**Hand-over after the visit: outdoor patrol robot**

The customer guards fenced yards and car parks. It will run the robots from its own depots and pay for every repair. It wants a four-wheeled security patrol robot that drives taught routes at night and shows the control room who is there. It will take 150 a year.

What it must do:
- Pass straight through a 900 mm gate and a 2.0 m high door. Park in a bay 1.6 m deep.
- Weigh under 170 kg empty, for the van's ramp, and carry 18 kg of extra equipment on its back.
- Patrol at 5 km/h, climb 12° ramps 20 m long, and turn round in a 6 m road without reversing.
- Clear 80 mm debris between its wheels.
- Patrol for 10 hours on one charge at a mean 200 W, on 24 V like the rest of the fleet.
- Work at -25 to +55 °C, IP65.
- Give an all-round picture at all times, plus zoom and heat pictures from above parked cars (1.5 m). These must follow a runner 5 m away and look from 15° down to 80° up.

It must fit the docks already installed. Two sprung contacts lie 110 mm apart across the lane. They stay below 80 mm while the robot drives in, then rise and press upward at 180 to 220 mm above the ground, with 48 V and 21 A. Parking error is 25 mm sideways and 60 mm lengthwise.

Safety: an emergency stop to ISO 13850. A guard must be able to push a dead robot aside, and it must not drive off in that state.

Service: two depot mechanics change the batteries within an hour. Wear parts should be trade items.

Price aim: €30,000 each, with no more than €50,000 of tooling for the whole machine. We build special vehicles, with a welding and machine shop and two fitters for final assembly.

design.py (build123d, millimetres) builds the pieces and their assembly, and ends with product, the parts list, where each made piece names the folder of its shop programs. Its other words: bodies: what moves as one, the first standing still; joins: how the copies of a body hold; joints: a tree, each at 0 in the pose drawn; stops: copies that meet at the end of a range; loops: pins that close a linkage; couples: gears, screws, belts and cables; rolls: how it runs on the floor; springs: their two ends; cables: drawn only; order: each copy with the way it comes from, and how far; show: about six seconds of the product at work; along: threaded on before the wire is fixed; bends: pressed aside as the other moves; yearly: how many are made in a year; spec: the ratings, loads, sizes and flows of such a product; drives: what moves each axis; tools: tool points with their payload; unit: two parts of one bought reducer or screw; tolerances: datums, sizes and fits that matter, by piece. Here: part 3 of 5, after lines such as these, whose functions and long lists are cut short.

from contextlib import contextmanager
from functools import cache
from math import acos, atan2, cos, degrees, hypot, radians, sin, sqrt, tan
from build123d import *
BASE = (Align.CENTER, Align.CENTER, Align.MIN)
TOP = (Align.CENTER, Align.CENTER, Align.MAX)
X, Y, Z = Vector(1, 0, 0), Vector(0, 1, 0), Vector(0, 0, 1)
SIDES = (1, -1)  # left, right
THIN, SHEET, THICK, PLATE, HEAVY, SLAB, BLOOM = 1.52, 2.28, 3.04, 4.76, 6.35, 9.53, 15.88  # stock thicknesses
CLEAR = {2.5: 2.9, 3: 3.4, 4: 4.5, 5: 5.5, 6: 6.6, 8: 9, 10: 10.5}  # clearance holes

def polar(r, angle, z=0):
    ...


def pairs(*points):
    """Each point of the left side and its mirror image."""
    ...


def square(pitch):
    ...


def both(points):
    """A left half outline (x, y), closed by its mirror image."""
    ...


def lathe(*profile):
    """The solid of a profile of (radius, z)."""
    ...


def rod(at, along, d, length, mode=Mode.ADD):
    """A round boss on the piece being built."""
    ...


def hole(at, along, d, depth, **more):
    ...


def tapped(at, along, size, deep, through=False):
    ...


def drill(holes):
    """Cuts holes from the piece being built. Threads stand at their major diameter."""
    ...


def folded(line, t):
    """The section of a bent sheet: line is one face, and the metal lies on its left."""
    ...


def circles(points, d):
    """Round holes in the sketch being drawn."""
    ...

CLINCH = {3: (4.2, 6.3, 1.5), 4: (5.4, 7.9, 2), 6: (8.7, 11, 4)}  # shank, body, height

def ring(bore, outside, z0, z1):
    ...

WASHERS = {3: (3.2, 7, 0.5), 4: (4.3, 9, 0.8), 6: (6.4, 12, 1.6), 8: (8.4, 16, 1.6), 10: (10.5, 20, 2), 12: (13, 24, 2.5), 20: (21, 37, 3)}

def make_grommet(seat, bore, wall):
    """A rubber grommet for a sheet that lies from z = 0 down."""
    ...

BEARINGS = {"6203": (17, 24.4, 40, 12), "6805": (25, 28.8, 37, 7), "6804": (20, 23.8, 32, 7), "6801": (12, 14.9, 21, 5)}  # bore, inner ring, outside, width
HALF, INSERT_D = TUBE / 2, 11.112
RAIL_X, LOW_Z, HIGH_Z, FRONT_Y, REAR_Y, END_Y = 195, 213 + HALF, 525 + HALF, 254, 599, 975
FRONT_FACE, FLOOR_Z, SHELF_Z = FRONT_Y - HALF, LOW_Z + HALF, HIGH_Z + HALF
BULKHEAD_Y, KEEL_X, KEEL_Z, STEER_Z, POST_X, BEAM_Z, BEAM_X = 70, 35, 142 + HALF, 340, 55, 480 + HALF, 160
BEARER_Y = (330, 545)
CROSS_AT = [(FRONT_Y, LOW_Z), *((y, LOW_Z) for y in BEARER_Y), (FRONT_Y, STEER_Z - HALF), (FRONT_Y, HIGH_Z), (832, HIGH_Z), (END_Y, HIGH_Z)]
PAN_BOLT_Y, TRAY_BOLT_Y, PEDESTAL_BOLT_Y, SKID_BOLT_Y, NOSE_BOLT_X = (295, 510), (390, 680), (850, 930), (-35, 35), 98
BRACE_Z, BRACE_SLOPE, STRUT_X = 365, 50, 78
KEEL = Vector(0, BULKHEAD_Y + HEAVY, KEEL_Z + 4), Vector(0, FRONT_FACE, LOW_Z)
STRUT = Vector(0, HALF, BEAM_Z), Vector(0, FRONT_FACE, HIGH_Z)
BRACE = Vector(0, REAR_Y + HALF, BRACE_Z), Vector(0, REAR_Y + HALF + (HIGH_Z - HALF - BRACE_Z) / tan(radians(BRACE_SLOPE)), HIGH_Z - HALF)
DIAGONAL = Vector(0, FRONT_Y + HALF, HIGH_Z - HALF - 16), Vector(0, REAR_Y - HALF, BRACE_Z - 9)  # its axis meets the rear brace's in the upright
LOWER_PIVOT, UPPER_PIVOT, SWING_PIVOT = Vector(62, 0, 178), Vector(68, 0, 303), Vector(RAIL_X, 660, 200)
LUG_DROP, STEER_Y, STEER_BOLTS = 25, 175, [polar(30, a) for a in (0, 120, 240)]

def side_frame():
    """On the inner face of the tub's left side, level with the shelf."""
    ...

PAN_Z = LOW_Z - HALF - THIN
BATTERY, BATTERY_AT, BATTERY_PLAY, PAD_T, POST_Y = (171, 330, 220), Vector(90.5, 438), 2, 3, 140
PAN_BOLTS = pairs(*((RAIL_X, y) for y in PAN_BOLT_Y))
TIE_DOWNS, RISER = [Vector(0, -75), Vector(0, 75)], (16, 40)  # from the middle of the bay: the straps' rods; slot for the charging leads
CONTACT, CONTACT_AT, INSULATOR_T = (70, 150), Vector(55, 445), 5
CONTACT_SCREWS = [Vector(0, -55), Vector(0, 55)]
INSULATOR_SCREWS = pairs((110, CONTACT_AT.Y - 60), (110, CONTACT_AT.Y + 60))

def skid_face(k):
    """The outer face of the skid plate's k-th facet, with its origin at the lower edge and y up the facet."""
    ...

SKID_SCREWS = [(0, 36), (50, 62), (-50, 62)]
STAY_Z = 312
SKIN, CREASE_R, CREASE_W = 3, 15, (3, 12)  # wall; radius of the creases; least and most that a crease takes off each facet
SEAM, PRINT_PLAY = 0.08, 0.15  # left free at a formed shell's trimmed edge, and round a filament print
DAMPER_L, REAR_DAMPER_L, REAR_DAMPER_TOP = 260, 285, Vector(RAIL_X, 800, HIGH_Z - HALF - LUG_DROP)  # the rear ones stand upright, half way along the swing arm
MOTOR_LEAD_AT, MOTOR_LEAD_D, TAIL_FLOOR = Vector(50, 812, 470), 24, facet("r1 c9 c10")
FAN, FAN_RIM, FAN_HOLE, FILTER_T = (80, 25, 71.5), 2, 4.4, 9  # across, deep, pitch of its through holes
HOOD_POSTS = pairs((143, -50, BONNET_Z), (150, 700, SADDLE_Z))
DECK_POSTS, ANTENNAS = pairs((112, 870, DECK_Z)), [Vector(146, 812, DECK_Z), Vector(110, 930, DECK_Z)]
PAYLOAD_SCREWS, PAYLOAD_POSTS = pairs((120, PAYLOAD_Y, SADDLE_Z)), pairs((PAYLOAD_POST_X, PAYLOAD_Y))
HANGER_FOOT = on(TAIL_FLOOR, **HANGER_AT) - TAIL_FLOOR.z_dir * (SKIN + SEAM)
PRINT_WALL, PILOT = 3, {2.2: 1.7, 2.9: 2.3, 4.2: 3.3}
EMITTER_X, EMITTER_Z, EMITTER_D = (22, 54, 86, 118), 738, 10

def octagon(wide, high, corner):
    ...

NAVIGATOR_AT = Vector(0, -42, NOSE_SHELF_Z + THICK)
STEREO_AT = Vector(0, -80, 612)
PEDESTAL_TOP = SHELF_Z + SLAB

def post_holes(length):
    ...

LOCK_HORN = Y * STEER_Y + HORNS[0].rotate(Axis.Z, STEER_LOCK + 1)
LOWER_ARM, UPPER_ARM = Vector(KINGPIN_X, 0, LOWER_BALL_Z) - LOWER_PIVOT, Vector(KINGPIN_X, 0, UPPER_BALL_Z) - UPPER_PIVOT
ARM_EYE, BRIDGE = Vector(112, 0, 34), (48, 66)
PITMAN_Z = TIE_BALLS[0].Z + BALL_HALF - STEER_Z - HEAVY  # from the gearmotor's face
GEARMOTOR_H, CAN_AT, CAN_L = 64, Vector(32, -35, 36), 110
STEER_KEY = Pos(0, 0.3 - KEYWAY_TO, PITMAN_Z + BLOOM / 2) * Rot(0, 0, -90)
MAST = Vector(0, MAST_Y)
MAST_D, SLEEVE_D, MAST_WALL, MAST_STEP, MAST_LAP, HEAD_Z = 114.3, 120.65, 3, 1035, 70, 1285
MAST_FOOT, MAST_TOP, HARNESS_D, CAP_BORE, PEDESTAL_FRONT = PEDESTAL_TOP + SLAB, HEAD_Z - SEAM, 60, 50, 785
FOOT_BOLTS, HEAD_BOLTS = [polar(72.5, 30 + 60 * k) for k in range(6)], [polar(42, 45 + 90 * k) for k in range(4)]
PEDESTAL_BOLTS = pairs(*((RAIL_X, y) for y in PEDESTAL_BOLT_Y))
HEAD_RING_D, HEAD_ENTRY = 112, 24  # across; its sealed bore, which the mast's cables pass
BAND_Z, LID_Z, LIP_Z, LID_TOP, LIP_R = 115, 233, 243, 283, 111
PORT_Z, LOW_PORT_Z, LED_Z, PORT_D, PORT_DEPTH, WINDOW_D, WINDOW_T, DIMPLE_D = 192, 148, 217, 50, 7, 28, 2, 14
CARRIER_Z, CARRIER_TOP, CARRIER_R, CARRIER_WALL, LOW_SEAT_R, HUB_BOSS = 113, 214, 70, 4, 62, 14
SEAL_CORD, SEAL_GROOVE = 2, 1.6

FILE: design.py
def bearing(angle, r, z):
    """A frame on the head, looking outward, y up."""
    return Plane(polar(r, angle - 90, z), x_dir=polar(1, angle), z_dir=polar(1, angle - 90))


def band_r(z):
    return LIP_R - (LIP_Z - z) * 0.03


PORTS = [bearing(30 + 60 * k, band_r(PORT_Z), PORT_Z) for k in range(6)] + [bearing(0, 102, LOW_PORT_Z)]
CAMERA_SEATS = [bearing(30 + 60 * k, CARRIER_R, PORT_Z) for k in range(6)] + [bearing(0, LOW_SEAT_R, LOW_PORT_Z)]
HEAD_LEDS = [bearing(15 + 30 * k, band_r(LED_Z) - 0.8, LED_Z) for k in range(12)]
LID_RIBS = (90, 210, 330)
# The lid is screwed down hard on a flange that is bonded on the cup's rim, and so squeezes a foam ring by a third
RIM_Z, FLANGE_BORE, FLANGE_H, LID_SEAT = LIP_Z - 3, 198, 14, 254
LID_SCREWS, LID_SEAL, LID_GROOVE = [polar(98, 30 + 60 * k) for k in range(6)], (210, 221, 5), 3.4  # seal: bore, outside, thick
# A fan under the carrier draws the air past cameras and boards, and blows it over the posts, the head ring and the cup's wall
HEAD_FAN = (60, 10, 50)
HEAD_FAN_SCREWS = [p.rotate(Axis.Z, 45) for p in square(HEAD_FAN[2])]
CAMERA_SCREWS, HUB_WAY, FAN_WAY = [Vector(-16, -16), Vector(16, 16)], Vector(0, 58), Vector(-14, -51)
HEAD_LEADS = [(X * 5, 6), (X * -5, 4)]  # where the Ethernet and the supply cable pass the head ring
HEAD_R = 5  # of its edges
SCALLOPS = ((Plane.XZ, 62, 20, 73), (Plane.XZ.reverse(), 62, 52, 15), (Plane.YZ, 75, 65, 15), (Plane.YZ.reverse(), 75, 65, 15))  # in the band: half widths, height
HEAD_HOLES = [hole((0, 0, 0), Z, CAP_BORE, SKIN + 1), *(hole(p, Z, CLEAR[6], SKIN + 1) for p in HEAD_BOLTS), *(hole(p.offset(2).origin, -p.z_dir, PORT_D, 10) for p in PORTS),
              *(hole(p.offset(0.8).origin, -p.z_dir, EMITTER_D + 0.1, SKIN + 1, countersink=DIMPLE_D) for p in HEAD_LEDS)]


@cache
def head_form(depth, cove=0):
    """A cup with a scalloped band round its top, its edges blended: the outer face, or at depth SKIN the face of its tool."""
    foot, top = BAND_Z + HEAD_R, LIP_Z + 10
    with BuildPart() as head:
        add(lathe((0, foot), (band_r(foot) - HEAD_R, foot), (band_r(top) - HEAD_R, top), (0, top)))
        for plane, half, upper, high in SCALLOPS:
            with BuildSketch(Plane(Z * BAND_Z, x_dir=Z.cross(plane.z_dir), z_dir=plane.z_dir)):
                Polygon(*both([(half, 0), (upper, high)]), align=None)
            extrude(amount=120, mode=Mode.SUBTRACT)
        add(lathe((0, HEAD_R), (58.5, HEAD_R), (81, 24.5), (96, 125), (99, 200), (0, 200)))
        offset(amount=HEAD_R - depth + cove)
        if cove:
            offset(amount=-cove)
    return head.part


def make_head_shell():
    with BuildPart() as head:
        add(head_form(0, cove=1.5))
        add(head_form(SKIN), mode=Mode.SUBTRACT)
        split(bisect_by=Plane.XY.offset(RIM_Z), keep=Keep.BOTTOM)
        drill(HEAD_HOLES)
        with Locations(*(p.offset(1.8) for p in HEAD_LEDS)):
            Cone(DIMPLE_D / 2 - 3, DIMPLE_D / 2 + 1, 4, align=TOP, mode=Mode.SUBTRACT)
    return head.part


def make_port_bezel():
    """The dish round a window, flush with the band; z outward."""
    r, seat = PORT_D / 2 - 0.1, -PORT_DEPTH - WINDOW_T
    with BuildPart() as bezel:
        add(lathe((12, seat - 3), (r, seat - 3), (r, 0), (r - 1.2, 0), (WINDOW_D / 2 + 0.1, -PORT_DEPTH), (WINDOW_D / 2 + 0.1, seat), (12, seat)))
        with Locations((0, 0, -band_r(PORT_Z))):
            Cylinder(band_r(PORT_Z), 2 * PORT_D, rotation=(90, 0, 0), mode=Mode.INTERSECT)
    return bezel.part


def make_lid_flange():
    """Its step is bonded on the cup's rim, and its flat top takes the lid's seal and screws."""
    foot, step, spigot = LIP_Z - FLANGE_H, RIM_Z + PRINT_PLAY, lambda z: band_r(z) - SKIN - PRINT_PLAY
    with BuildPart() as flange:
        add(lathe((FLANGE_BORE / 2, foot), (spigot(foot) - 1, foot), (spigot(foot + 1), foot + 1), (spigot(step), step), (LIP_R - 0.2, step), (LIP_R - 0.2, LIP_Z), (FLANGE_BORE / 2, LIP_Z)))
        for p in LID_SCREWS:
            rod(p + Z * foot, Z, 12, FLANGE_H)
        drill([hole(p + Z * LIP_Z, -Z, PILOT[4.2], FLANGE_H - 2) for p in LID_SCREWS])
    return flange.part


def make_lid_seal():
    return ring(*LID_SEAL[:2], 0, LID_SEAL[2])


CARRIER_POST = (12.7, CARRIER_Z - SKIN - PLATE)  # across flats, long


def make_carrier_post():
    """Clamps the head to the mast and carries the cameras."""
    with BuildPart() as post:
        with BuildSketch():
            RegularPolygon(CARRIER_POST[0] / 2, 6, major_radius=False)
        extrude(amount=CARRIER_POST[1])
        drill(post_holes(CARRIER_POST[1]))
    return post.part


def make_head_window():
    return lathe((0, 0), (WINDOW_D / 2, 0), (WINDOW_D / 2, WINDOW_T), (0, WINDOW_T))


def make_camera_carrier():
    """Holds the seven board cameras behind their windows."""
    def cup(t):
        with BuildPart() as solid:
            with BuildSketch(Plane.XY.offset(CARRIER_Z + t)):
                RegularPolygon(CARRIER_R - t, 6, major_radius=False, rotation=30)
            extrude(amount=CARRIER_TOP - CARRIER_Z - t)
            with Locations((0, t - LOW_SEAT_R, PORT_Z - 22 + t)):
                Box(120, 40, 60, align=(Align.CENTER, Align.MAX, Align.MAX), mode=Mode.SUBTRACT)
        return solid.part

    with BuildPart() as carrier:
        add(cup(0))
        add(cup(CARRIER_WALL), mode=Mode.SUBTRACT)
        drill([hole(s.origin, -s.z_dir, 26, CARRIER_WALL) for s in CAMERA_SEATS] + [hole(s.origin + Z * (LOW_PORT_Z - PORT_Z), -s.z_dir, 30, CARRIER_WALL) for s in CAMERA_SEATS[1:5]])
        drill([hole(s.from_local_coords(p), -s.z_dir, PILOT[2.2], CARRIER_WALL + 2) for s in CAMERA_SEATS for p in CAMERA_SCREWS])
        bosses = [p + Y * UNITS[name][3][0].Y - MAST for name in HEAD_UNITS for p in feet(name)]
        for points, high in ((bosses, HUB_BOSS), (HEAD_FAN_SCREWS, HUB_BOSS - 3)):
            for p in points:
                rod(p + Z * CARRIER_Z, Z, 11, high)
        ways = (HEAD_BOLTS, CLEAR[6]), (bosses + HEAD_FAN_SCREWS, PILOT[4.2]), ([Vector()], HEAD_FAN[0] - 2 * FAN_RIM), ([HUB_WAY], HEAD_ENTRY), ([FAN_WAY], 10)
        drill([hole(p + Z * CARRIER_Z, Z, d, HUB_BOSS) for points, d in ways for p in points])
    return carrier.part


def make_board_camera():
    with BuildPart() as camera:
        Box(38, 38, 1.6, align=BASE)
        Box(17, 17, 11, align=BASE)
        Cylinder(7.5, 26, align=BASE)
        Box(12, 6, 5, align=TOP)
        drill([hole(p, Z, 2.6, 1.6) for p in CAMERA_SCREWS])
    return camera.part


# ---------------------------------------------------------------- pan drive under the lid
# Housing, bearings, lip seal and spindle are pressed together on the bench. The housing's flange lies on an O-ring in a pocket of the lid.
PAN_BASE, PAN_NECK, PAN_FLANGE, PAN_FLANGE_Z, LID_WALL = 242, 48, 78, 272, 4
PAN_PLATE_Z, PAN_LIP_SEAL, PAN_O_RING = PAN_BASE - THICK, (28, 37, 4), (68, SEAL_CORD)
PAN_BEARINGS = {"Upper": ("6805", LID_TOP - PAN_LIP_SEAL[2] - 0.5 - BEARINGS["6805"][3]), "Lower": ("6804", PAN_BASE)}
PAN_FLANGE_SCREWS, PAN_PLATE_SCREWS, SPINDLE_SCREWS = [polar(29, 45 + 90 * k) for k in range(4)], [polar(20, a) for a in (30, 150, 270)], [polar(18, 120 * k) for k in range(3)]
PAN_MOTOR_AT, PAN_MOTOR_SLIDE, PAN_BELT_Z, HOME_AT = Vector(0, 54.2), 3, 227.7, Vector(0, -33)  # the motor slides in slots to tighten the belt
SPINDLE_BORE, SPINDLE_FOOT, SPINDLE_TOP, SPINDLE_LEADS = 12, 210, 289, [(Y * 2.5, 2), (Y * -2, 3)]
BRIDGE_Z, BRIDGE_SCREWS, SLIP_RING_SCREWS, SLIP_RING_L, ROTOR_SCREW_Z = 203, pairs((56, 0)), pairs((17.5, 0)), 29.3, SPINDLE_FOOT + 4
DAM_R, DAM_H, DRAINS, BEARING_GRIP = 62, 4, 6, 0.01  # a ring under the yoke's skirt stops spray, and is notched to drain; shafts in bearings are k5
(UPPER_JOURNAL, UPPER_SEAT, UPPER_Z), (LOWER_JOURNAL, LOWER_PAN_SEAT, _) = (((BEARINGS[code][0] + BEARING_GRIP) / 2, (BEARINGS[code][2] - 0.02) / 2, z) for code, z in PAN_BEARINGS.values())  # seats are N7
PAN_BEARING_W, PULLEY_SEAT = BEARINGS["6805"][3], BEARINGS["6804"][0] / 2 - 0.02
PAN_HOUSING_HOLES = [tapped(p + Z * PAN_FLANGE_Z, Z, 3, 7.5) for p in PAN_FLANGE_SCREWS] + [tapped(p + Z * PAN_BASE, Z, 3, 9) for p in PAN_PLATE_SCREWS]
SPINDLE_HOLES = [tapped(p + Z * SPINDLE_TOP, -Z, 3, 5, through=True) for p in SPINDLE_SCREWS] + [tapped((0, -PULLEY_SEAT, ROTOR_SCREW_Z), Y, 3, 5, through=True)]
PAN_HOUSING_OUTSIDE = [(PAN_NECK / 2 - 0.5, PAN_BASE), (PAN_NECK / 2, PAN_BASE + 0.5), (PAN_NECK / 2, PAN_FLANGE_Z), (PAN_FLANGE / 2 - 0.5, PAN_FLANGE_Z), (PAN_FLANGE / 2, PAN_FLANGE_Z + 0.5),
                       (PAN_FLANGE / 2, LID_TOP - 0.5), (PAN_FLANGE / 2 - 0.5, LID_TOP)]
PAN_HOUSING_INSIDE = [(UPPER_SEAT + 0.5, LID_TOP), (UPPER_SEAT, LID_TOP - 0.5), (UPPER_SEAT, UPPER_Z), (17, UPPER_Z), (17, UPPER_Z - 2), (15, UPPER_Z - 2),
                      (15, PAN_BASE + PAN_BEARING_W), (LOWER_PAN_SEAT, PAN_BASE + PAN_BEARING_W), (LOWER_PAN_SEAT, PAN_BASE + 0.5), (LOWER_PAN_SEAT + 0.5, PAN_BASE)]
SPINDLE_OUTSIDE = [(PULLEY_SEAT - 0.5, SPINDLE_FOOT), (PULLEY_SEAT, SPINDLE_FOOT + 0.5), (PULLEY_SEAT, PAN_BASE - 1), (LOWER_JOURNAL, PAN_BASE - 0.5), (LOWER_JOURNAL, PAN_BASE + PAN_BEARING_W + 0.5),
                   (12, PAN_BASE + PAN_BEARING_W + 2.5), (12, UPPER_Z - 1), (UPPER_JOURNAL, UPPER_Z - 0.5), (UPPER_JOURNAL, UPPER_Z + PAN_BEARING_W), (PAN_LIP_SEAL[0] / 2 - 0.3, UPPER_Z + PAN_BEARING_W),
                   (PAN_LIP_SEAL[0] / 2, UPPER_Z + PAN_BEARING_W + 0.8), (PAN_LIP_SEAL[0] / 2, LID_TOP + 1), (22, LID_TOP + 1), (22, SPINDLE_TOP)]

def make_head_lid():
    pocket, floor, neck = PAN_FLANGE / 2 + 0.3, PAN_FLANGE_Z - LID_WALL, PAN_NECK / 2 + 0.2
    outside = [(LIP_R + 4, LID_Z), (LIP_R + 4, 255), (LIP_R + 1, 258), (79, 275), (76, 276), (76, LID_TOP - 2), (74, LID_TOP), (pocket, LID_TOP), (pocket, PAN_FLANGE_Z), (neck + 0.5, PAN_FLANGE_Z), (neck, PAN_FLANGE_Z - 0.5)]
    land, groove, ledge = LID_SEAL[0] / 2 - 3, LID_SEAL[0] / 2 - 0.3, LIP_Z + LID_GROOVE + LID_WALL
    inside = [(neck, floor), (pocket + PRINT_WALL, floor), (pocket + PRINT_WALL, LID_TOP - LID_WALL), (70, LID_TOP - LID_WALL), (73, 274), (LIP_R - 1, 255), (LIP_R - 1, ledge), (land, ledge), (land, LIP_Z), (groove, LIP_Z),
              (groove, LIP_Z + LID_GROOVE), (LIP_R + 0.3, LIP_Z + LID_GROOVE), (LIP_R + 0.3, LID_Z + 1), (LIP_R + 1, LID_Z)]
    with BuildPart() as bosses:
        for p in LID_SCREWS:
            rod(p + Z * LIP_Z, Z, 13, LID_TOP - LIP_Z)
        add(lathe((0, LIP_Z), (LIP_R, LIP_Z), (LIP_R, 257), (79, 274), (0, 274)), mode=Mode.INTERSECT)
    with BuildPart() as dam:
        add(ring(2 * DAM_R, 2 * DAM_R + 4, LID_TOP, LID_TOP + DAM_H))
        with Locations((0, 0, LID_TOP)), PolarLocations(DAM_R, DRAINS):
            Box(8, 4, DAM_H, align=BASE, mode=Mode.SUBTRACT)
    with BuildPart() as lid:
        add([lathe(*outside, *inside), dam.part, bosses.part])
        add(ring(sum(PAN_O_RING) - 2.8, sum(PAN_O_RING) + 2.8, PAN_FLANGE_Z - SEAL_GROOVE, PAN_FLANGE_Z), mode=Mode.SUBTRACT)
        with BuildSketch(Plane.XZ):
            Polygon((75, 275), (LIP_R, 256), (LIP_R + 1, 258), (LIP_R - 4, 268), (80, 280), (75, 280), align=None)
        rib = revolve(axis=Axis.Z, revolution_arc=30, mode=Mode.PRIVATE)
        add([rib.rotate(Axis.Z, a - 15) for a in LID_RIBS])
        drill([h for p in LID_SCREWS for h in (hole(p + Z * LIP_Z, Z, CLEAR[4], LID_SEAT - LIP_Z), hole(p + Z * LID_SEAT, Z, 9.6, 30))])
        drill([hole(p + Z * floor, Z, CLEAR[3], LID_WALL) for p in PAN_FLANGE_SCREWS])
    return lid.part


def make_pan_housing():
    with BuildPart() as housing:
        add(lathe(*PAN_HOUSING_OUTSIDE, *PAN_HOUSING_INSIDE))
        drill(PAN_HOUSING_HOLES)
    return housing.part


def make_pan_spindle():
    with BuildPart() as spindle:
        add(lathe(*SPINDLE_OUTSIDE, (SPINDLE_BORE / 2, SPINDLE_TOP), (SPINDLE_BORE / 2, SPINDLE_FOOT)))
        drill(SPINDLE_HOLES)
    return spindle.part


def make_lip_seal(shaft, seat, wide):
    """Its lip is drawn free; the shaft widens it."""
    return lathe((shaft / 2 - 0.5, wide / 2), ((shaft + seat) / 4, 0.5), (seat / 2 - 0.5, 0), (seat / 2, 0.5), (seat / 2, wide), (shaft / 2, wide))


STEPPERS = {"pan": (42, 24, 31, 3, 25), "tilt": (28, 45, 23, 2.5, 16)}  # NEMA 17 and NEMA 11: across, long, hole pitch, thread, rotor
MOTOR_PILOT, MOTOR_SHAFT, TILT_ENCODER = 22, (5, 22), (24, 12)


def motor_screws(axis):
    return square(STEPPERS[axis][2])


def motor_holes(axis):
    return [tapped(p, -Z, STEPPERS[axis][3], 5.5) for p in motor_screws(axis)]


def make_stepper_case(axis):
    side, long, _, _, rotor = STEPPERS[axis]
    with BuildPart() as case:
        extrude(octagon(side, side, 0.08 * side), -long)
        Cylinder(MOTOR_PILOT / 2, 1.5, align=BASE)
        if axis == "tilt":
            rod(Z * -long, -Z, *TILT_ENCODER)
        drill(motor_holes(axis) + [hole((0, 0, 1.5), -Z, MOTOR_SHAFT[0] + 0.06, long - 1), hole((0, 0, -6), -Z, rotor + 0.3, long - 12)])
    return case.part


def make_stepper_rotor(axis):
    _, long, _, _, rotor = STEPPERS[axis]
    r, tip = MOTOR_SHAFT[0] / 2, MOTOR_SHAFT[1]
    return lathe((0, 3 - long), (r, 3 - long), (r, 6.05 - long), (rotor / 2, 6.05 - long), (rotor / 2, -6.05), (r, -6.05), (r, tip - 0.3), (r - 0.3, tip), (0, tip))


PAN_PLATE_HOLES = [hole(p, Z, CLEAR[3], THICK) for p in PAN_PLATE_SCREWS]


def make_pan_plate():
    with BuildPart() as plate:
        with BuildSketch() as face:
            Polygon(*both([(14, -42), (63, -8), (63, 8), (22, PAN_MOTOR_AT.Y + 22)]), align=None)
            fillet(face.vertices(), 5)
            circles([(0, 0)], 29)
            for points, d in (([Vector()], MOTOR_PILOT + 0.4), (motor_screws("pan"), CLEAR[3])):
                with Locations(*(PAN_MOTOR_AT + p for p in points)):
                    SlotCenterToCenter(PAN_MOTOR_SLIDE, d, rotation=90, mode=Mode.SUBTRACT)
            circles([HOME_AT], 6.1)
            circles(BRIDGE_SCREWS, CLINCH[3][0])
        extrude(amount=THICK)
        drill(PAN_PLATE_HOLES)
    return plate.part


def make_slip_ring_bridge():
    x, high = 46, PAN_PLATE_Z - BRIDGE_Z - THIN
    with BuildPart() as bridge:
        extrude(Plane.XZ * folded([(-63, high), (-x, high), (-x, 0), (x, 0), (x, high), (63, high)], THIN), 18, both=True)
        drill([hole((0, 0, 0), Z, 22.3, THIN), *(hole(p, Z, PILOT[2.9], THIN) for p in SLIP_RING_SCREWS), *(hole(p + Z * high, Z, CLEAR[3], THIN) for p in BRIDGE_SCREWS)])
    return bridge.part


def make_slip_ring_stator():
    with BuildPart() as stator:
        add(lathe((0, -SLIP_RING_L), (11, -SLIP_RING_L), (11, -2.4), (22, -2.4), (22, 0), (11, 0), (11, 4), (4.03, 4), (4.03, -22), (0, -22)))
        drill([hole(p, -Z, CLEAR[3], 2.4) for p in SLIP_RING_SCREWS])
    return stator.part


def make_slip_ring_rotor():
    return lathe((0, -21.9), (4, -21.9), (4, 4.1), (SPINDLE_BORE / 2 - 0.05, 4.1), (SPINDLE_BORE / 2 - 0.05, 18), (0, 18))


def make_home_sensor():
    return lathe((0, -THICK - 1), (3, -THICK - 1), (3, 0), (4, 0), (4, 6), (0, 6))


# ---------------------------------------------------------------- pan-tilt camera: the origin is where the axes cross
TILT_Z, DOME_R, SLOT, YOKE_FOOT = 1682, 68, 40, -113  # a knock sets the yoke's skirt down on the lid before its base yields
BASE_Z = HEAD_Z + SPINDLE_TOP - TILT_Z
BASE_SCREWS, CHEEK_SCREWS = pairs((22, 52), (22, -52)), [Vector(47, -35), Vector(47, 35)]
TILT_MOTOR_AT, TILT_BEARING_X, BELT_X, BELT_W = Vector(36, 24, -87.5), 41, 48.8, 6
FACE = Plane((0, -58, 0), x_dir=X, z_dir=-Y)
# Face and housing are aluminium: the modules lie on the face's back in thermal paste, and the whole ball sheds their heat.
FACE_T, FACE_SCREWS, FACE_SEAT, FACE_LEDS = 7.94, pairs((32, 45), (32, -38)), 2.5, pairs((21, -6))
HOUSING_FRONT, HOUSING_WALL, HOUSING_RIM = FACE.offset(-FACE_T), 4, 6
MODULES, WINDOW_LAP = {"zoom": (42, 28, 46, 80), "thermal": (24, -28, 28, 52)}, 4  # lens, height on the face, body, length; by how much its window is wider than a lens
GASKET_W, GASKET_T, GASKET_FITTED = 3, 3, 2  # foam, squeezed by a third when the hard faces beside it meet
# Each trunnion is pressed into the housing, and runs in a sleeve that holds a lip seal and a bearing; an O-ring seals the sleeve in the cheek
TRUNNION_X, TRUNNION_BOSS, TRUNNION_SEAT, TRUNNION_RECESS = 36, 11, 12, 29
TILT_LIP_SEAL, TILT_O_RING, TILT_SLEEVE_D, TILT_GROOVE = (15, 21, 3), (24, 2), 27, (40.4, 43.1)
TILT_SLEEVE_X = (TRUNNION_X + 1, TILT_BEARING_X + BEARINGS["6801"][3])
TILT_COLLAR_D, TILT_COLLAR_X = 30, TILT_SLEEVE_X[1] - 2  # the sleeve's collar lies in a groove of the split seat
BAND_X, BAND_FOOT, BAND_T, SEAM_LIP = 54, -95, 1, (1.2, 3)  # the raised band round the camera's opening; a lip behind the cheeks' seam


def cheek_fittings(side):
    """Bearing seat and screw bosses, which the seam halves."""
    with BuildPart() as solid:
        rod(X * side * SLOT, X * side, TILT_SLEEVE_D + 8, 7)
        for p in CHEEK_SCREWS:
            rod((side * p.X, p.Y, -4), Z, 10, 40)
    return solid.part


def tilt_seat(side):
    steps = ((18, SLOT - 1, SLOT + 8), (TILT_SLEEVE_D + 0.04, SLOT - 1, TILT_COLLAR_X), (TILT_COLLAR_D + 0.6, TILT_COLLAR_X - 0.1, TILT_SLEEVE_X[1] + 0.05))
    return [hole(X * side * start, X * side, d, end - start) for d, start, end in steps]


def cheek_wall(outside, gap):
    """The left cheek's wall where the seam cuts it, but for a gap at the bearing."""
    with BuildSketch() as wall:
        for r, x, mode in ((outside, SLOT, Mode.ADD), (DOME_R - GASKET_W, SLOT + GASKET_W, Mode.SUBTRACT)):
            with BuildSketch(mode=mode):
                Circle(r)
                split(bisect_by=Plane.YZ.offset(x))
        Rectangle(2 * TILT_SLEEVE_X[1], gap, mode=Mode.SUBTRACT)
    return wall.sketch


def make_cheek_gasket():
    """Its two ends butt on the bearing sleeve's O-ring."""
    with BuildPart() as gasket:
        extrude(cheek_wall(DOME_R, TILT_SLEEVE_D - 0.2), GASKET_T, dir=Z)
    return gasket.part


def ball_slice(r, x0, x1, arc=360):
    """The part of a sphere between two planes across the tilt axis."""
    with BuildPart() as solid:
        with BuildSketch():
            Circle(r)
            with Locations((x0, 0)):
                Rectangle(x1 - x0, 2 * r, align=Align.MIN, mode=Mode.INTERSECT)
        revolve(axis=Axis.X, revolution_arc=arc)
    return solid.part


def camera_room(t):
    """What the tilting camera sweeps, widened by t."""
    w = SLOT + t
    with BuildPart() as room:
        add(ball_slice(DOME_R + 1.5 + t, -w, w))
        with Locations((0, 0, -30 - t)):
            Box(2 * w, 200, 120, align=BASE)
        with BuildSketch(Plane.XZ.offset(13 - t)):
            with BuildLine():
                arc = ThreePointArc((-w, -64 - t), (0, -80 - t), (w, -64 - t))
                Polyline(arc @ 1, (w, 0), (-w, 0), arc @ 0)
            make_face()
        extrude(amount=80)
    return room.part


def make_yoke():
    with BuildPart() as room:
        add(lathe((0, YOKE_FOOT), (DOME_R - 2, YOKE_FOOT), (DOME_R - PRINT_WALL, 0), (0, 0)))
        add([camera_room(PRINT_WALL), *(cheek_fittings(s) for s in SIDES)], mode=Mode.SUBTRACT)
        for p in BASE_SCREWS:
            rod(p + Z * (BASE_Z + THIN + WASHERS[3][2]), Z, 8, 70, Mode.SUBTRACT)  # stands on the shims that set the belt
    foot = [(DOME_R + 2, YOKE_FOOT), (DOME_R + 3, YOKE_FOOT + 1), (DOME_R + 3, YOKE_FOOT + 4), (DOME_R + 2, YOKE_FOOT + 4.5), (DOME_R + 2, YOKE_FOOT + 5.5), (DOME_R + 3, YOKE_FOOT + 6),
            (DOME_R + 3, YOKE_FOOT + 9), (DOME_R + 1, YOKE_FOOT + 14)]
    with BuildPart() as band:
        add(lathe((0, YOKE_FOOT), (DOME_R + 1 + BAND_T, YOKE_FOOT), (DOME_R + BAND_T, 0), (0, 0)))
        with BuildSketch(Plane.XZ):
            RectangleRounded(2 * BAND_X, -2 * BAND_FOOT, 16)
        extrude(amount=2 * DOME_R, both=True, mode=Mode.INTERSECT)
    outer, inner = DOME_R - PRINT_WALL - 0.4, DOME_R - PRINT_WALL - 0.4 - SEAM_LIP[0]
    with BuildPart() as lips:
        add(lathe((inner, -4), (outer + 2, -7), (outer + 2, -GASKET_FITTED), (outer, -GASKET_FITTED), (outer, SEAM_LIP[1]), (inner, SEAM_LIP[1])))
        Box(2 * (SLOT + PRINT_WALL + 0.4), 2 * DOME_R, DOME_R, mode=Mode.SUBTRACT)
        with Locations(*pairs(*CHEEK_SCREWS)):
            Cylinder(5.4, 6, align=BASE, mode=Mode.SUBTRACT)
    with BuildPart() as yoke:
        add([lathe((0, YOKE_FOOT), *foot, (DOME_R, 0), (0, 0)), band.part])
        add([room.part, camera_room(0)], mode=Mode.SUBTRACT)
        for s in SIDES:
            extrude(Rot(0, 0, 90 - 90 * s) * cheek_wall(DOME_R + 3, 1), GASKET_FITTED, dir=-Z, mode=Mode.SUBTRACT)
        add(lips.part)
        drill(tilt_seat(1) + tilt_seat(-1) + [hole(p, -Z, CLEAR[3], 5) for p in pairs(*CHEEK_SCREWS)] + [hole(p + Z * BASE_Z, Z, PILOT[2.9], 12) for p in BASE_SCREWS])
    return yoke.part


def make_cheek_cap():
    with BuildPart() as room:
        add(ball_slice(DOME_R - PRINT_WALL, SLOT + PRINT_WALL, DOME_R, 180))
        add(cheek_fittings(1), mode=Mode.SUBTRACT)
    with BuildPart() as cap:
        add([ball_slice(DOME_R, SLOT, DOME_R + 1, 180), ball_slice(DOME_R + BAND_T, SLOT, BAND_X, 180)])
        add(room.part, mode=Mode.SUBTRACT)
        drill(tilt_seat(1) + [hole(p, Z, PILOT[2.9], 12) for p in CHEEK_SCREWS])
    return cap.part


def make_yoke_base():
    x, y, z = TILT_MOTOR_AT - Z * BASE_Z
    with BuildPart() as base:
        with BuildSketch():
            Circle(DOME_R - 3)
            with Locations((x - 6, y)):
                Rectangle(50, 36, align=(Align.MIN, Align.CENTER), mode=Mode.SUBTRACT)
            circles([(0, 0)], 2 * SPINDLE_BORE)
            circles(SPINDLE_SCREWS + BASE_SCREWS, CLEAR[3])
            circles(pairs(*CHEEK_SCREWS), 8)  # for the driver
        extrude(amount=THIN)
        extrude(Plane.XZ.offset(-y) * folded([(x - 8, 0), (x + THIN, 0), (x + THIN, z + 16)], THIN), 16, both=True)
        drill([hole((x, y, z), X, MOTOR_PILOT + 0.2, THIN), *(hole((x, y + p.X, z + p.Y), X, CLEAR[2.5], THIN) for p in motor_screws("tilt"))])
    return base.part


def face_outline(t):
    w = SLOT - 1 - t
    with BuildSketch() as outline:
        with BuildLine():
            top, chin = ThreePointArc((w, 50 - t), (0, 64 - t), (-w, 50 - t)), ThreePointArc((-w, t - 44), (0, t - 58), (w, t - 44))
            Line(top @ 1, chin @ 0)
            Line(chin @ 1, top @ 0)
        make_face()
        fillet(outline.vertices(), 7)
    return outline.sketch


def camera_ball(t):
    """The tilting housing's outer form, less a wall t."""
    with BuildPart() as solid:
        add(ball_slice(DOME_R - t, t + 1 - SLOT, SLOT - 1 - t))
        if t:
            fillet([face.edge() for face in solid.faces().filter_by(GeomType.PLANE)], 4)
        split(bisect_by=HOUSING_FRONT, keep=Keep.BOTTOM)
        extrude(HOUSING_FRONT * face_outline(t), 48, dir=Y)
    return solid.part


def housing_mouth():
    """The opening that the rim and the screws' corners leave."""
    with BuildSketch() as mouth:
        add(face_outline(HOUSING_RIM))
        with Locations(*(p + Vector(7 * p.X / abs(p.X), 7 * p.Y / abs(p.Y)) for p in FACE_SCREWS)):
            RectangleRounded(24, 24, 5, mode=Mode.SUBTRACT)
    return mouth.sketch


def housing_room():
    with BuildPart() as room:
        add(camera_ball(HOUSING_WALL))
        extrude(HOUSING_FRONT * (face_outline(0) - housing_mouth()), 12, dir=Y, mode=Mode.SUBTRACT)
        for s in SIDES:
            with Locations(Plane(X * s * (TRUNNION_X - TRUNNION_BOSS), z_dir=X * s)):
                add(lathe((0, 0), (10, 0), (11, 6), (TRUNNION_RECESS / 2 + 2, 7), (TRUNNION_RECESS / 2 + 7, TRUNNION_BOSS), (0, TRUNNION_BOSS)), mode=Mode.SUBTRACT)
    return room.part


HOUSING_HOLES = [hole(X * TRUNNION_X, -X, TRUNNION_SEAT - 0.3, 2 * TRUNNION_X + 2, ream=TRUNNION_SEAT), *(tapped(HOUSING_FRONT.from_local_coords(p), Y, 3, 7.5) for p in FACE_SCREWS)]


def make_camera_housing():
    with BuildPart() as housing:
        add(camera_ball(0))
        add(housing_room(), mode=Mode.SUBTRACT)
        extrude(HOUSING_FRONT * (face_outline(-1) - face_outline(GASKET_W)), GASKET_FITTED, dir=Y, mode=Mode.SUBTRACT)
        drill([hole(X * s * TRUNNION_X, X * s, TRUNNION_RECESS, 4) for s in SIDES])
        drill(HOUSING_HOLES)
    return housing.part


DESICCANT, DESICCANT_AT = (20, 30, 5), Vector(SLOT - 1 - HOUSING_WALL, 34, 0)  # on the housing's side wall, it keeps the windows from misting


def make_desiccant():
    with BuildPart() as pad:
        with BuildSketch():
            RectangleRounded(*DESICCANT[:2], 3)
        extrude(amount=DESICCANT[2])
    return pad.part


def module_ears(name):
    return pairs((MODULES[name][2] / 2 + 4, 0))


def make_face_gasket():
    with BuildPart() as gasket:
        extrude(face_outline(0) - face_outline(GASKET_W), GASKET_T, dir=Z)
    return gasket.part


FACE_HOLES = [*(hole(p, -Z, CLEAR[3], FACE_T) for p in FACE_SCREWS), *(hole(p, -Z, EMITTER_D + 0.2, FACE_T) for p in FACE_LEDS), hole((0, -3, 0), -Z, 4, 2.5)]
FACE_HOLES += [tapped(p + Y * up - Z * FACE_T, Z, 2.5, 5) for name, (_, up, _, _) in MODULES.items() for p in module_ears(name)]
WINDOW_SEATS = [(Y * up, lens + WINDOW_LAP + 0.3, WINDOW_T) for lens, up, _, _ in MODULES.values()]
SCREW_SEATS = [(p, 7.4, FACE_SEAT) for p in FACE_SCREWS]


def face_blank():
    with BuildPart() as face:
        extrude(face_outline(0), FACE_T, dir=-Z)
        drill([hole(Y * up, -Z, lens + 0.6, FACE_T) for lens, up, _, _ in MODULES.values()])
    return face.part


def make_camera_face():
    with BuildPart() as face:
        add(face_blank())
        chamfer(face.faces().sort_by(Axis.Z)[-1].outer_wire().edges(), 1)
        drill([hole(at, -Z, d, deep) for at, d, deep in WINDOW_SEATS + SCREW_SEATS])
        drill(FACE_HOLES)
    return face.part


def make_camera_window(name):
    """Bonded in flush, so that no rain stands on it when the camera looks up."""
    with BuildPart() as window:
        Cylinder((MODULES[name][0] + WINDOW_LAP) / 2, WINDOW_T, align=TOP)
    return window.part


def make_camera_module(name):
    lens, _, body, long = MODULES[name]
    r, front = lens / 2, -WINDOW_T - 0.5
    with BuildPart() as module:
        with BuildSketch(Plane.XY.offset(-FACE_T)):
            RectangleRounded(body, body, 4)
        extrude(amount=FACE_T - long)
        with Locations((0, 0, -FACE_T)):
            Box(body + 14, 8, 2, align=TOP)
        add(lathe((0, -FACE_T), (r, -FACE_T), (r, front), (r - 2, front), (r - 3, front - 2.5), (r / 2, front - 1.5), (0, front - 1)))
        drill([hole(p - Z * FACE_T, -Z, CLEAR[2.5], 2) for p in module_ears(name)])
    return module.part


TRUNNION_BORE, TRUNNION_END, TRUNNION_GRIP = 7, {"drive": 61, "cable": 48}, 0.04
TRUNNION_TIP = TRUNNION_X - TRUNNION_BOSS


def trunnion_profile(kind):
    end, spigot, land, r = TRUNNION_END[kind], (TRUNNION_SEAT + TRUNNION_GRIP) / 2, TILT_LIP_SEAL[0] / 2, (BEARINGS["6801"][0] + BEARING_GRIP) / 2
    return [(spigot - 0.5, TRUNNION_TIP), (spigot, TRUNNION_TIP + 0.5), (spigot, TRUNNION_X), (land, TRUNNION_X), (land, TILT_BEARING_X - 0.8), (land - 0.3, TILT_BEARING_X),
            (r, TILT_BEARING_X), (r, end - 0.5), (r - 0.5, end)]


def make_trunnion(kind):
    bore = TRUNNION_BORE / 2 if kind == "cable" else 0
    return lathe(*trunnion_profile(kind), (bore, TRUNNION_END[kind]), (bore, TRUNNION_TIP))


TILT_SEAT_R, TILT_SEAL_X = (BEARINGS["6801"][2] - 0.02) / 2, TILT_SLEEVE_X[0] + TILT_LIP_SEAL[2]
TILT_SLEEVE_INSIDE = [(TILT_SEAT_R + 0.3, TILT_SLEEVE_X[1]), (TILT_SEAT_R, TILT_SLEEVE_X[1] - 0.3), (TILT_SEAT_R, TILT_BEARING_X), (TILT_SEAT_R - 1, TILT_BEARING_X),
                      (TILT_SEAT_R - 1, TILT_SEAL_X), (TILT_SEAT_R, TILT_SEAL_X), (TILT_SEAT_R, TILT_SLEEVE_X[0] + 0.3), (TILT_SEAT_R + 0.3, TILT_SLEEVE_X[0])]
TILT_SLEEVE_OUTSIDE = [(TILT_SLEEVE_D / 2, TILT_SLEEVE_X[0]), (TILT_SLEEVE_D / 2, TILT_COLLAR_X), (TILT_COLLAR_D / 2, TILT_COLLAR_X), (TILT_COLLAR_D / 2, TILT_SLEEVE_X[1])]


def make_tilt_bearing_sleeve():
    with BuildPart() as sleeve:
        add(lathe(*TILT_SLEEVE_INSIDE, *TILT_SLEEVE_OUTSIDE))
        add(ring(TILT_O_RING[0], TILT_SLEEVE_D + 1, *TILT_GROOVE), mode=Mode.SUBTRACT)
    return sleeve.part


def make_cable_bush():
    """Lines the hollow trunnion."""
    r, end = TRUNNION_BORE / 2, TRUNNION_END["cable"]
    return lathe((r - 1, TRUNNION_X), (r + 0.02, TRUNNION_X), (r + 0.02, end), (r + 1.5, end), (r + 1.5, end + 1), (r - 0.3, end + 1), (r - 1, end))


MOTOR_BORE, PULLEY_FLANGE = MOTOR_SHAFT[0] + 0.02, 1.3
PULLEYS = {  # GT2: teeth, bore, hub, its set screws' thread and length; z of the belt, of the set screws, and of the bearing that a boss holds
    "Tilt pulley": (64, 12.03, 20, (3, 4), BELT_X, TRUNNION_END["drive"] - 2.6, TILT_BEARING_X + BEARINGS["6801"][3]),
    "Tilt motor pulley": (16, MOTOR_BORE, 13, (3, 4), BELT_X, BELT_X - 4.3, None),
    "Pan pulley": (120, 20, 32, (4, 6), PAN_BELT_Z, PAN_BELT_Z - 5.3, PAN_BASE),
    "Pan motor pulley": (30, MOTOR_BORE, 13, (3, 4), PAN_BELT_Z, PAN_BELT_Z - 4.3, None)}


def pitch_r(name):
    return PULLEYS[name][0] * 2 / radians(360)


def pulley_holes(name):
    """Two set screws at a right angle clamp it to its shaft."""
    _, bore, hub, (thread, _), _, z, _ = PULLEYS[name]
    return [tapped(way * hub / 2 + Z * z, -way, thread, (hub - bore) / 2 + 1, through=True) for way in (Y, X)]


def make_pulley(name):
    _, bore, hub, (thread, _), belt, screw_z, bearing_z = PULLEYS[name]
    r, z0, z1 = pitch_r(name), belt - 0.5, belt + BELT_W + 0.5
    with BuildPart() as pulley:
        add([ring(bore, 2 * r + 3.2, belt - PULLEY_FLANGE, z0), ring(bore, 2 * r, z0, z1), ring(bore, hub, screw_z - thread - 0.2, screw_z + thread - 0.4 * (screw_z > belt))])
        if screw_z < belt:  # the tilt pulley has no outer flange, so that the belt slips on inside the cheek
            add(ring(bore, 2 * r + 3.2, z1, belt + BELT_W + PULLEY_FLANGE))
        if bearing_z:
            add(ring(bore, 1.18 * bore, *sorted((bearing_z, belt))))
        drill(pulley_holes(name))
    return pulley.part


def make_belt(axis, span):
    """The big pulley is at the origin, the small one on +x."""
    radii = pitch_r(f"{axis} pulley"), pitch_r(f"{axis} motor pulley")
    wrap = degrees(acos((radii[0] - radii[1]) / span))
    with BuildPart() as belt:
        with BuildSketch():
            for t, mode in ((1, Mode.ADD), (0, Mode.SUBTRACT)):
                big, small = (r + t for r in radii)
                with BuildLine():
                    a = ThreePointArc(polar(big, wrap), (-big, 0), polar(big, -wrap))
                    b = ThreePointArc(X * span + polar(small, -wrap), (span + small, 0), X * span + polar(small, wrap))
                    Line(a @ 1, b @ 0)
                    Line(b @ 1, a @ 0)
                make_face(mode=mode)
        extrude(amount=BELT_W, dir=Z)
    return belt.part


# ---------------------------------------------------------------- electrics under the hood
TRAY_TOP, FOOT_T, SOCKET_H = SHELF_Z + THICK, 3, 6
UNITS = {  # size, sockets, finned, places
    "Video computer": ((146, 110, 44), 3, True, pairs((94, 312, TRAY_TOP))),
    "Drive controller": ((96, 120, 38), 4, True, [Vector(122, 462, TRAY_TOP)]),
    "Steering driver": ((60, 50, 28), 4, True, [Vector(44, 600, TRAY_TOP)]),
    "Safety relay": ((90, 24, 46), 5, False, [Vector(88, 546, TRAY_TOP)]),
    "Contactor": ((44, 56, 46), 3, False, [Vector(140, 602, TRAY_TOP)]),
    "Fuse block": ((126, 26, 26), 10, False, [Vector(100, 656, TRAY_TOP)]),
    "Battery guard": ((36, 56, 28), 3, False, [Vector(109, 716, TRAY_TOP)]),
    "Charge controller": ((150, 100, 50), 6, True, [Vector(-92, 624, TRAY_TOP)]),
    "Converter": ((50, 70, 34), 3, True, [Vector(40, 716, TRAY_TOP)]),
    "Router": ((114, 70, 28), 7, False, [Vector(-69, 716, TRAY_TOP)]),
    "Navigation computer": ((140, 88, 44), 9, True, [Pos(NAVIGATOR_AT) * Rot(0, 0, 180)]),
    "GNSS receiver": ((56, 40, 18), 1, False, [STEREO_AT + Z * HALF]),  # looks up through the hood
    "Head switch": ((84, 40, 16), 14, False, [MAST + Vector(0, 24, HEAD_Z + CARRIER_Z + HUB_BOSS)]),
    "Head controller": ((84, 40, 14), 6, False, [MAST + Vector(0, -24, HEAD_Z + CARRIER_Z + HUB_BOSS)]),
}
TRAY_UNITS, HEAD_UNITS = list(UNITS)[:-4], list(UNITS)[-2:]
# The harnesses come up behind the tray, so that it unplugs, slides forward and lifts off the batteries with the deck in place.
TRAY_BOLTS, TRAY_BACK, EDGE_GUARD = pairs(*((RAIL_X, y) for y in TRAY_BOLT_Y)), 760, (360, 7, 1.5)  # guard: long, deep, wall
BOX, BOX_AT, BOARD, BOARD_Z = (184, 102, 40), Vector(-78, 462, TRAY_TOP), (150, 90, 1.6), 12
BOX_SCREWS = [Vector(x, s * (BOX[1] / 2 + 5)) for x in (-75, 0, 75) for s in SIDES]
BOARD_SCREWS = [Vector(x, y) for x in (-52, 52) for y in (-40, 40)]
HEADERS = {"power": (66, -32), "can": (66, -15), "contactor": (66, 1), "brake": (66, 15), "encoder": (66, 32), "angle": (-66, -12), "lamps": (-66, 12), "stop": (-66, 30)}  # on the board
# Each lead ends in a screwed M8 plug outside the box, so that the box stays shut when the tray comes out.
BOX_WAY_D, BOX_WAY_PITCH, BOX_WAY_Z, BOX_VENT_D = 8, 18, 28, 12
BOX_SOCKET, BOX_NUT, BOX_PLUG = (12, 4, 10), (11, 3), (10, 4, 34)  # flange across and thick, thread outside the wall; across flats, thick; across, from the wall to its two ends
BOX_WAYS = {name: Vector(BOX[0] / 2 * (1 if x > 0 else -1), BOX_WAY_PITCH * round(y / BOX_WAY_PITCH), BOX_WAY_Z) for name, (x, y) in HEADERS.items()}
BOX_WAYS["right lamp"] = BOX_WAYS["lamps"] - Y * BOX_WAY_PITCH
BOX_VENT = Vector(-BOX[0] / 2, -2 * BOX_WAY_PITCH, BOX_WAY_Z)


def feet(name):
    wide, deep, _ = UNITS[name][0]
    return pairs(*((wide / 2 + 6, y) for y in ((22 - deep / 2, deep / 2 - 22) if deep > 80 else (0,))))


def sockets(name):
    """The tips of a unit's terminals and keyed sockets, in a row or two on its top."""
    (wide, deep, high), count, finned, _ = UNITS[name]
    rows = (10 - deep / 2,) if finned else (0,) if 12 * count <= wide else (-deep / 4, deep / 4)
    count //= len(rows)
    return [Vector((k - (count - 1) / 2) * wide / count, y, high + SOCKET_H) for y in rows for k in range(count)]


def make_unit(name):
    (wide, deep, high), _, finned, _ = UNITS[name]
    with BuildPart() as unit:
        with BuildSketch():
            RectangleRounded(wide + 24, deep, 4)
            circles(feet(name), CLEAR[4])
        extrude(amount=FOOT_T)
        Box(wide, deep, high, align=BASE)
        if finned:
            with Locations((0, 20 - deep / 2, high)), GridLocations(10, 0, int(wide // 10) - 1, 1):
                Box(6, deep, 10, align=(Align.CENTER, Align.MIN, Align.MAX), mode=Mode.SUBTRACT)
        with Locations(*sockets(name)):
            Box(11, 11, SOCKET_H, align=TOP)
    return unit.part


def tray_nuts():
    return [at + p for name in TRAY_UNITS for at in UNITS[name][3] for p in feet(name)] + [BOX_AT + p for p in BOX_SCREWS]


def make_electronics_tray():
    with BuildPart() as tray:
        with BuildSketch() as face:
            Polygon(*both([(RAIL_X + HALF, FRONT_FACE + 4), (RAIL_X + HALF, TRAY_BACK)]), align=None)
            fillet(face.vertices(), 10)
            circles(TRAY_BOLTS + HOOD_POSTS[2:] + PAYLOAD_POSTS, CLEAR[6])
            circles(tray_nuts(), CLINCH[4][0])
        extrude(amount=THICK)
    return tray.part


def make_edge_guard():
    long, deep, wall = EDGE_GUARD
    with BuildPart() as guard:
        with BuildSketch(Plane.YZ):
            with Locations((wall - deep / 2, THICK / 2)):
                RectangleRounded(deep, THICK + 2 * wall, 1)
            Rectangle(deep, THICK, align=(Align.MAX, Align.MIN), mode=Mode.SUBTRACT)
        extrude(amount=long / 2, both=True)
    return guard.part


def box_outline(t):
    with BuildSketch() as outline:
        RectangleRounded(BOX[0] - 2 * t, BOX[1] - 2 * t, 6 - t)
    return outline.sketch


def make_control_box():
    """A sealed tub; its columns stop the cover when the gasket is squeezed."""
    with BuildPart() as box:
        extrude(box_outline(0), BOX[2])
        with BuildSketch():
            with Locations(*BOX_SCREWS):
                RectangleRounded(14, 12, 3)
            circles(BOX_SCREWS, CLEAR[4])
        extrude(amount=BOX[2] + GASKET_FITTED)
        extrude(Plane.XY.offset(BOX[2]) * box_outline(-0.3), GASKET_T, mode=Mode.SUBTRACT)
        extrude(Plane.XY.offset(PRINT_WALL) * box_outline(PRINT_WALL), BOX[2], mode=Mode.SUBTRACT)
        for p in BOARD_SCREWS:
            rod(p, Z, 7, BOARD_Z)
        drill([hole(p + Z * BOARD_Z, -Z, PILOT[2.9], 9) for p in BOARD_SCREWS])
        drill([hole(p, X * -p.X, BOX_WAY_D + 0.3, PRINT_WALL) for p in BOX_WAYS.values()] + [hole(BOX_VENT, X, BOX_VENT_D, PRINT_WALL)])
    return box.part


def make_box_gasket():
    with BuildPart() as gasket:
        extrude(box_outline(0) - box_outline(PRINT_WALL), GASKET_T, dir=Z)
    return gasket.part


def make_box_socket():
    """Goes through the wall from inside, and seals on its flange; z outward from the wall's outer face."""
    flange, thick, thread = BOX_SOCKET
    return lathe((0, -PRINT_WALL - thick), (flange / 2, -PRINT_WALL - thick), (flange / 2, -PRINT_WALL), (BOX_WAY_D / 2, -PRINT_WALL), (BOX_WAY_D / 2, thread), (0, thread))


def make_box_socket_nut():
    with BuildPart() as nut:
        with BuildSketch():
            RegularPolygon(BOX_NUT[0] / 2, 6, major_radius=False)
            circles([(0, 0)], BOX_WAY_D)
        extrude(amount=BOX_NUT[1])
    return nut.part


def make_box_plug():
    across, near, far = BOX_PLUG
    return lathe((BOX_WAY_D / 2, near), (across / 2, near), (across / 2, far - 10), (3, far), (0, far), (0, BOX_SOCKET[2]), (BOX_WAY_D / 2, BOX_SOCKET[2]))


def make_box_vent():
    with BuildPart() as vent:
        add(make_grommet(BOX_VENT_D, 6, PRINT_WALL))
        Cylinder(4, 2, align=BASE)
    return vent.part


def make_control_box_cover():
    with BuildPart() as cover:
        with BuildSketch():
            RectangleRounded(BOX[0] + 2, 2 * BOX_SCREWS[0].Y + 14, 5)
            circles(BOX_SCREWS, CLEAR[4])
        extrude(amount=SHEET)
    return cover.part


def make_controller_board():
    with BuildPart() as board:
        with BuildSketch():
            RectangleRounded(*BOARD[:2], 3)
            circles(BOARD_SCREWS, 3.2)
        extrude(amount=BOARD[2])
    return board.part


# ================================================================ layout, in the order of assembly
AT, BODIES, JOINS, BENCH = {}, {"frame": []}, [], [[]]
NAMES = {1: "left", -1: "right"}


def place(piece, *places, on="frame"):
    """Notes where copies of a piece stand and what they move with, and gives their names."""
    known = AT.setdefault(piece, [])
    known += [p if isinstance(p, Location) else p.location if isinstance(p, Plane) else Pos(p) for p in places]
    names = [f"{piece}-{k + 1}" for k in range(len(known) - len(places), len(known))]
    BODIES.setdefault(on, []).extend(names)
    return names


def put(names, way=None, travel=300):
    """way: where the copies come from, or a list of moves from their place outward."""
    move = {"path": [tuple(step) for step in way]} if isinstance(way, list) else {"from": tuple(way), "travel": travel} if way else {}
    BENCH[-1].append({"put": names} | move)
    return names


def fit(piece, places, way=None, travel=300, on="frame"):
    return put(place(piece, *places, on=on), way, travel)


def join(how, names, *others):
    """Joins each copy to its partner in each list; a list of one serves all."""
    JOINS.extend([name, other[k % len(other)], how] for other in others for k, name in enumerate(names))
    return names


@contextmanager
def group(name, way=None, travel=300):
    BENCH.append([])
    yield
    steps = BENCH.pop()
    BENCH[-1].append({"group": name, "steps": steps})
    put(["@" + name], way, travel)


def along(piece, points, way, travel=70, on="frame", aside=()):
    """Screws, nuts and the like, which come from the way that their own z points; aside: the moves before that, on the left side."""
    if not aside:
        return fit(piece, [Plane(p, z_dir=way) for p in points], way, travel, on)
    names = place(piece, *(Plane(p, z_dir=way) for p in points), on=on)
    BENCH[-1] += [{"put": [name], "path": [tuple(way * travel), *(tuple(sided(move, 1 if p.X > 0 else -1)) for move in aside)]} for name, p in zip(names, points)]
    return names


def nuts(d, points, way, on="frame", washer=True, aside=()):
    travel = 18 if aside else 30
    if washer:
        along(f"Washer M{d}", points, way, travel, on, aside)
    return along(f"Lock nut M{d}", [Vector(p) + way * WASHERS[d][2] * washer for p in points], way, travel, on, aside)


def bolts(d, length, points, way, grip, on="frame", washer=True, aside=()):
    along(f"Cap screw M{d}x{length}", points, way, length + 5, on)
    nuts(d, [Vector(p) - way * grip for p in points], -way, on, washer, aside)


def washered(screw, d, points, way, on="frame", kind="Washer"):
    along(f"{kind} M{d}", points, way, 20, on)
    return along(screw, [Vector(p) + way * WASHERS[d][2] for p in points], way, 30, on)


def lifted(points, z):
    return [Vector(p.X, p.Y, z) for p in map(Vector, points)]


def seen(frame, *points):
    """Points of a placed piece, in the robot's coordinates."""
    frame = frame.location if isinstance(frame, Plane) else frame
    return [(frame * Pos(Vector(p))).position for p in points]


def sided(p, side):
    return Vector(side * p.X, p.Y, p.Z)


def lying(x, a, b):
    """A tube from a to b, shifted to x, with its own x upward."""
    return Plane(a + X * x, x_dir=X.cross(b - a), z_dir=b - a)


# ---------------------------------------------------------------- frame
def cross_tubes(places, way):
    return fit("Cross tube", [Plane((HALF - RAIL_X, y, z), x_dir=Z, z_dir=X) for y, z in places], way)


def inserts(points, z, way, tubes):
    join("weld", along("Frame insert", lifted(points, z), way, 30), tubes)

with group("frame"):
    low_rails = fit("Lower rail", [Plane(p, x_dir=Z, z_dir=Y) for p in pairs((RAIL_X, FRONT_FACE, LOW_Z))])
    bearers = cross_tubes(CROSS_AT[:3], Z)
    join("weld", bearers, low_rails[:1], low_rails[1:])
    inserts(PAN_BOLTS, LOW_Z, -Z, low_rails)
    battery_tray = join("weld", fit("Battery tray", [BATTERY_AT.Y * Y + FLOOR_Z * Z], Z), bearers[1:2], bearers[2:])
    uprights = join("weld", fit("Frame upright", pairs((RAIL_X, FRONT_Y, FLOOR_Z), (RAIL_X, REAR_Y, FLOOR_Z)), Z), low_rails)
    ledge = join("weld", cross_tubes(CROSS_AT[3:4], -Y), uprights[:1], uprights[1:2])
    high_rails = join("weld", fit("Upper rail", [Plane(p, x_dir=Z, z_dir=Y) for p in pairs((RAIL_X, FRONT_FACE, HIGH_Z))], Z), uprights[:2], uprights[2:])
    inserts(TRAY_BOLTS + PEDESTAL_BOLTS, HIGH_Z, Z, high_rails)
    ties = join("weld", cross_tubes(CROSS_AT[4:], Z), high_rails[:1], high_rails[1:])
    join("weld", fit("Rear brace", [lying(s * RAIL_X, *BRACE) for s in SIDES], Y, 500), uprights[2:], high_rails)
    join("weld", fit("Side diagonal", [lying(RAIL_X, *DIAGONAL)], X) + fit("Side diagonal", [lying(-RAIL_X, *DIAGONAL)], -X), uprights[:2], uprights[2:])
    steering_plate = join("weld", fit("Steering plate", [Z * STEER_Z], -Y), ledge)
    join("weld", fit("Lock stop", [Plane.XZ.offset(-LOCK_HORN.Y)], -Z), steering_plate)
    bulkheads = join("weld", fit("Bulkhead", [Plane.XZ.offset(BULKHEAD_Y), Plane.XZ.offset(-BULKHEAD_Y - HEAVY)], -Z), steering_plate)
    floor_tubes = join("weld", fit("Floor tube", [Plane(p, x_dir=Z, z_dir=Y) for p in pairs((KEEL_X, -BULKHEAD_Y, KEEL_Z))], -Z), bulkheads[:1], bulkheads[1:])
    inserts(pairs(*((KEEL_X, y) for y in SKID_BOLT_Y)), KEEL_Z, -Z, floor_tubes)
    join("weld", fit("Keel tube", [lying(s * KEEL_X, *KEEL) for s in SIDES], -Z), bulkheads[1:], bearers[:1])
    posts = join("weld", fit("Beam post", pairs((POST_X, 0, STEER_Z + HEAVY)), Z), steering_plate)
    beam = join("weld", fit("Damper beam", [Plane((-BEAM_X, 0, BEAM_Z), x_dir=Z, z_dir=X)], Z), posts[:1], posts[1:])
    inserts(pairs((NOSE_BOLT_X, 0)), BEAM_Z, Z, beam)
    join("weld", fit("Top strut", [lying(s * STRUT_X, *STRUT) for s in SIDES], Z), beam, ties[:1])
    ARM_FRAMES = [Pos(pivot) * Rot(0, degrees(atan2(-arm.Z, arm.X)), 0) for pivot, arm in ((LOWER_PIVOT, LOWER_ARM), (UPPER_PIVOT, UPPER_ARM))]
    DAMPER_FOOT, DAMPER_TOP_Z = seen(ARM_FRAMES[0], ARM_EYE)[0], BEAM_Z - HALF - LUG_DROP
    DAMPER_TOP = Vector(DAMPER_FOOT.X - sqrt(DAMPER_L ** 2 - (DAMPER_TOP_Z - DAMPER_FOOT.Z) ** 2), 0, DAMPER_TOP_Z)
    join("weld", fit("Damper lug", [Plane(p + Y * y, x_dir=X, z_dir=-Y) for y in (-HALF, HALF + PLATE) for p in pairs(DAMPER_TOP)], -Z, 60), beam)
    join("weld", fit("Damper lug", [Plane(p + X * x, x_dir=Y, z_dir=X) for x in (HALF, -HALF - PLATE) for p in pairs(REAR_DAMPER_TOP)], -Z, 100), high_rails)
    join("weld", fit("Pivot lug", [Plane(p + X * x, x_dir=Y, z_dir=X) for x in (HALF, -HALF - HEAVY) for p in pairs(SWING_PIVOT)], -Z, 100), low_rails)
    for s in SIDES:
        up = sided(-TAIL_FLOOR.z_dir, s)
        join("weld", fit("Tail hanger", [Plane(sided(HANGER_FOOT, s), x_dir=up * up.Z - Z, z_dir=up)], -Z, 100), high_rails[s < 0:][:1])
    shelf = side_frame()
    for s in SIDES:
        at = Plane(sided(shelf.origin, s), x_dir=sided(shelf.x_dir, s), z_dir=Z)
        side_shelf = join("weld", fit(f"{NAMES[s].title()} side shelf", [at], X * s), uprights[s < 0:][:1], uprights[2:][s < 0:][:1])
        join("weld", fit("Shelf gusset", [Plane(Y * y, x_dir=X * s, z_dir=Y * -s) for y in BEARER_Y], X * s, 200), low_rails[s < 0:][:1], side_shelf)
    bracket = fit("Skid bracket", [Pos()], -Y)
    join("weld", bracket + fit("Skid stay", [Z * STAY_Z], -Y), bulkheads[:1])

# Steel nuts go in after anodising.
inner = skid_face(1).offset(-SHEET - THICK)
join("press", along("Clinch nut M6", seen(inner, *SKID_SCREWS), -inner.z_dir, 20), bracket)
TIE_DOWN_AT = [Y * BATTERY_AT.Y + p for p in TIE_DOWNS]
join("press", along("Clinch nut M6", lifted(TIE_DOWN_AT, FLOOR_Z), -Z), battery_tray)
with group("belly", -Z):
    pan = fit("Belly pan", [Z * PAN_Z])
    join("press", along("Clinch nut M4", lifted(INSULATOR_SCREWS, PAN_Z + THIN), Z), pan)
    fit("Insulator", [Z * (PAN_Z - INSULATOR_T)], -Z)
    along("Button screw M4x10, locking patch", lifted(INSULATOR_SCREWS, PAN_Z - INSULATOR_T), -Z)
    fit("Charging plate", lifted(pairs(CONTACT_AT), PAN_Z - INSULATOR_T - PLATE), -Z)
    washered("Button screw M4x10, locking patch", 4, lifted([c + p for c in pairs(CONTACT_AT) for p in CONTACT_SCREWS], PAN_Z), Z)
along("Button screw M6x16, locking patch", lifted(PAN_BOLTS, PAN_Z), -Z)

with group("pedestal", Z):
    fit("Pedestal", [Z * SHELF_Z])
    fit("Deck post", lifted(DECK_POSTS, PEDESTAL_TOP), Z)
    along("Cap screw M6x20, locking patch", lifted(DECK_POSTS, SHELF_Z), -Z)
along("Cap screw M6x20, locking patch", lifted(PEDESTAL_BOLTS, PEDESTAL_TOP), Z)

# ---------------------------------------------------------------- steering and front suspension
STEERING = Vector(0, STEER_Y, STEER_Z + HEAVY)
put(place("Steering gearmotor", STEERING) + place("Steering output", STEERING, on="steering") + place("Steering angle sensor", STEERING + Z * GEARMOTOR_H), Z, 400)
along("Cap screw M6x16, locking patch", lifted([STEERING + p for p in STEER_BOLTS], STEER_Z), -Z, 20)
fit("Steering key", [Pos(STEERING) * STEER_KEY], [-Y * 10, -Z * 40, X * 300], on="steering")
join("clamp", fit("Pitman arm", [STEERING + Z * PITMAN_Z], [-Z * 22, X * 300], on="steering"), ["Steering output-1"])
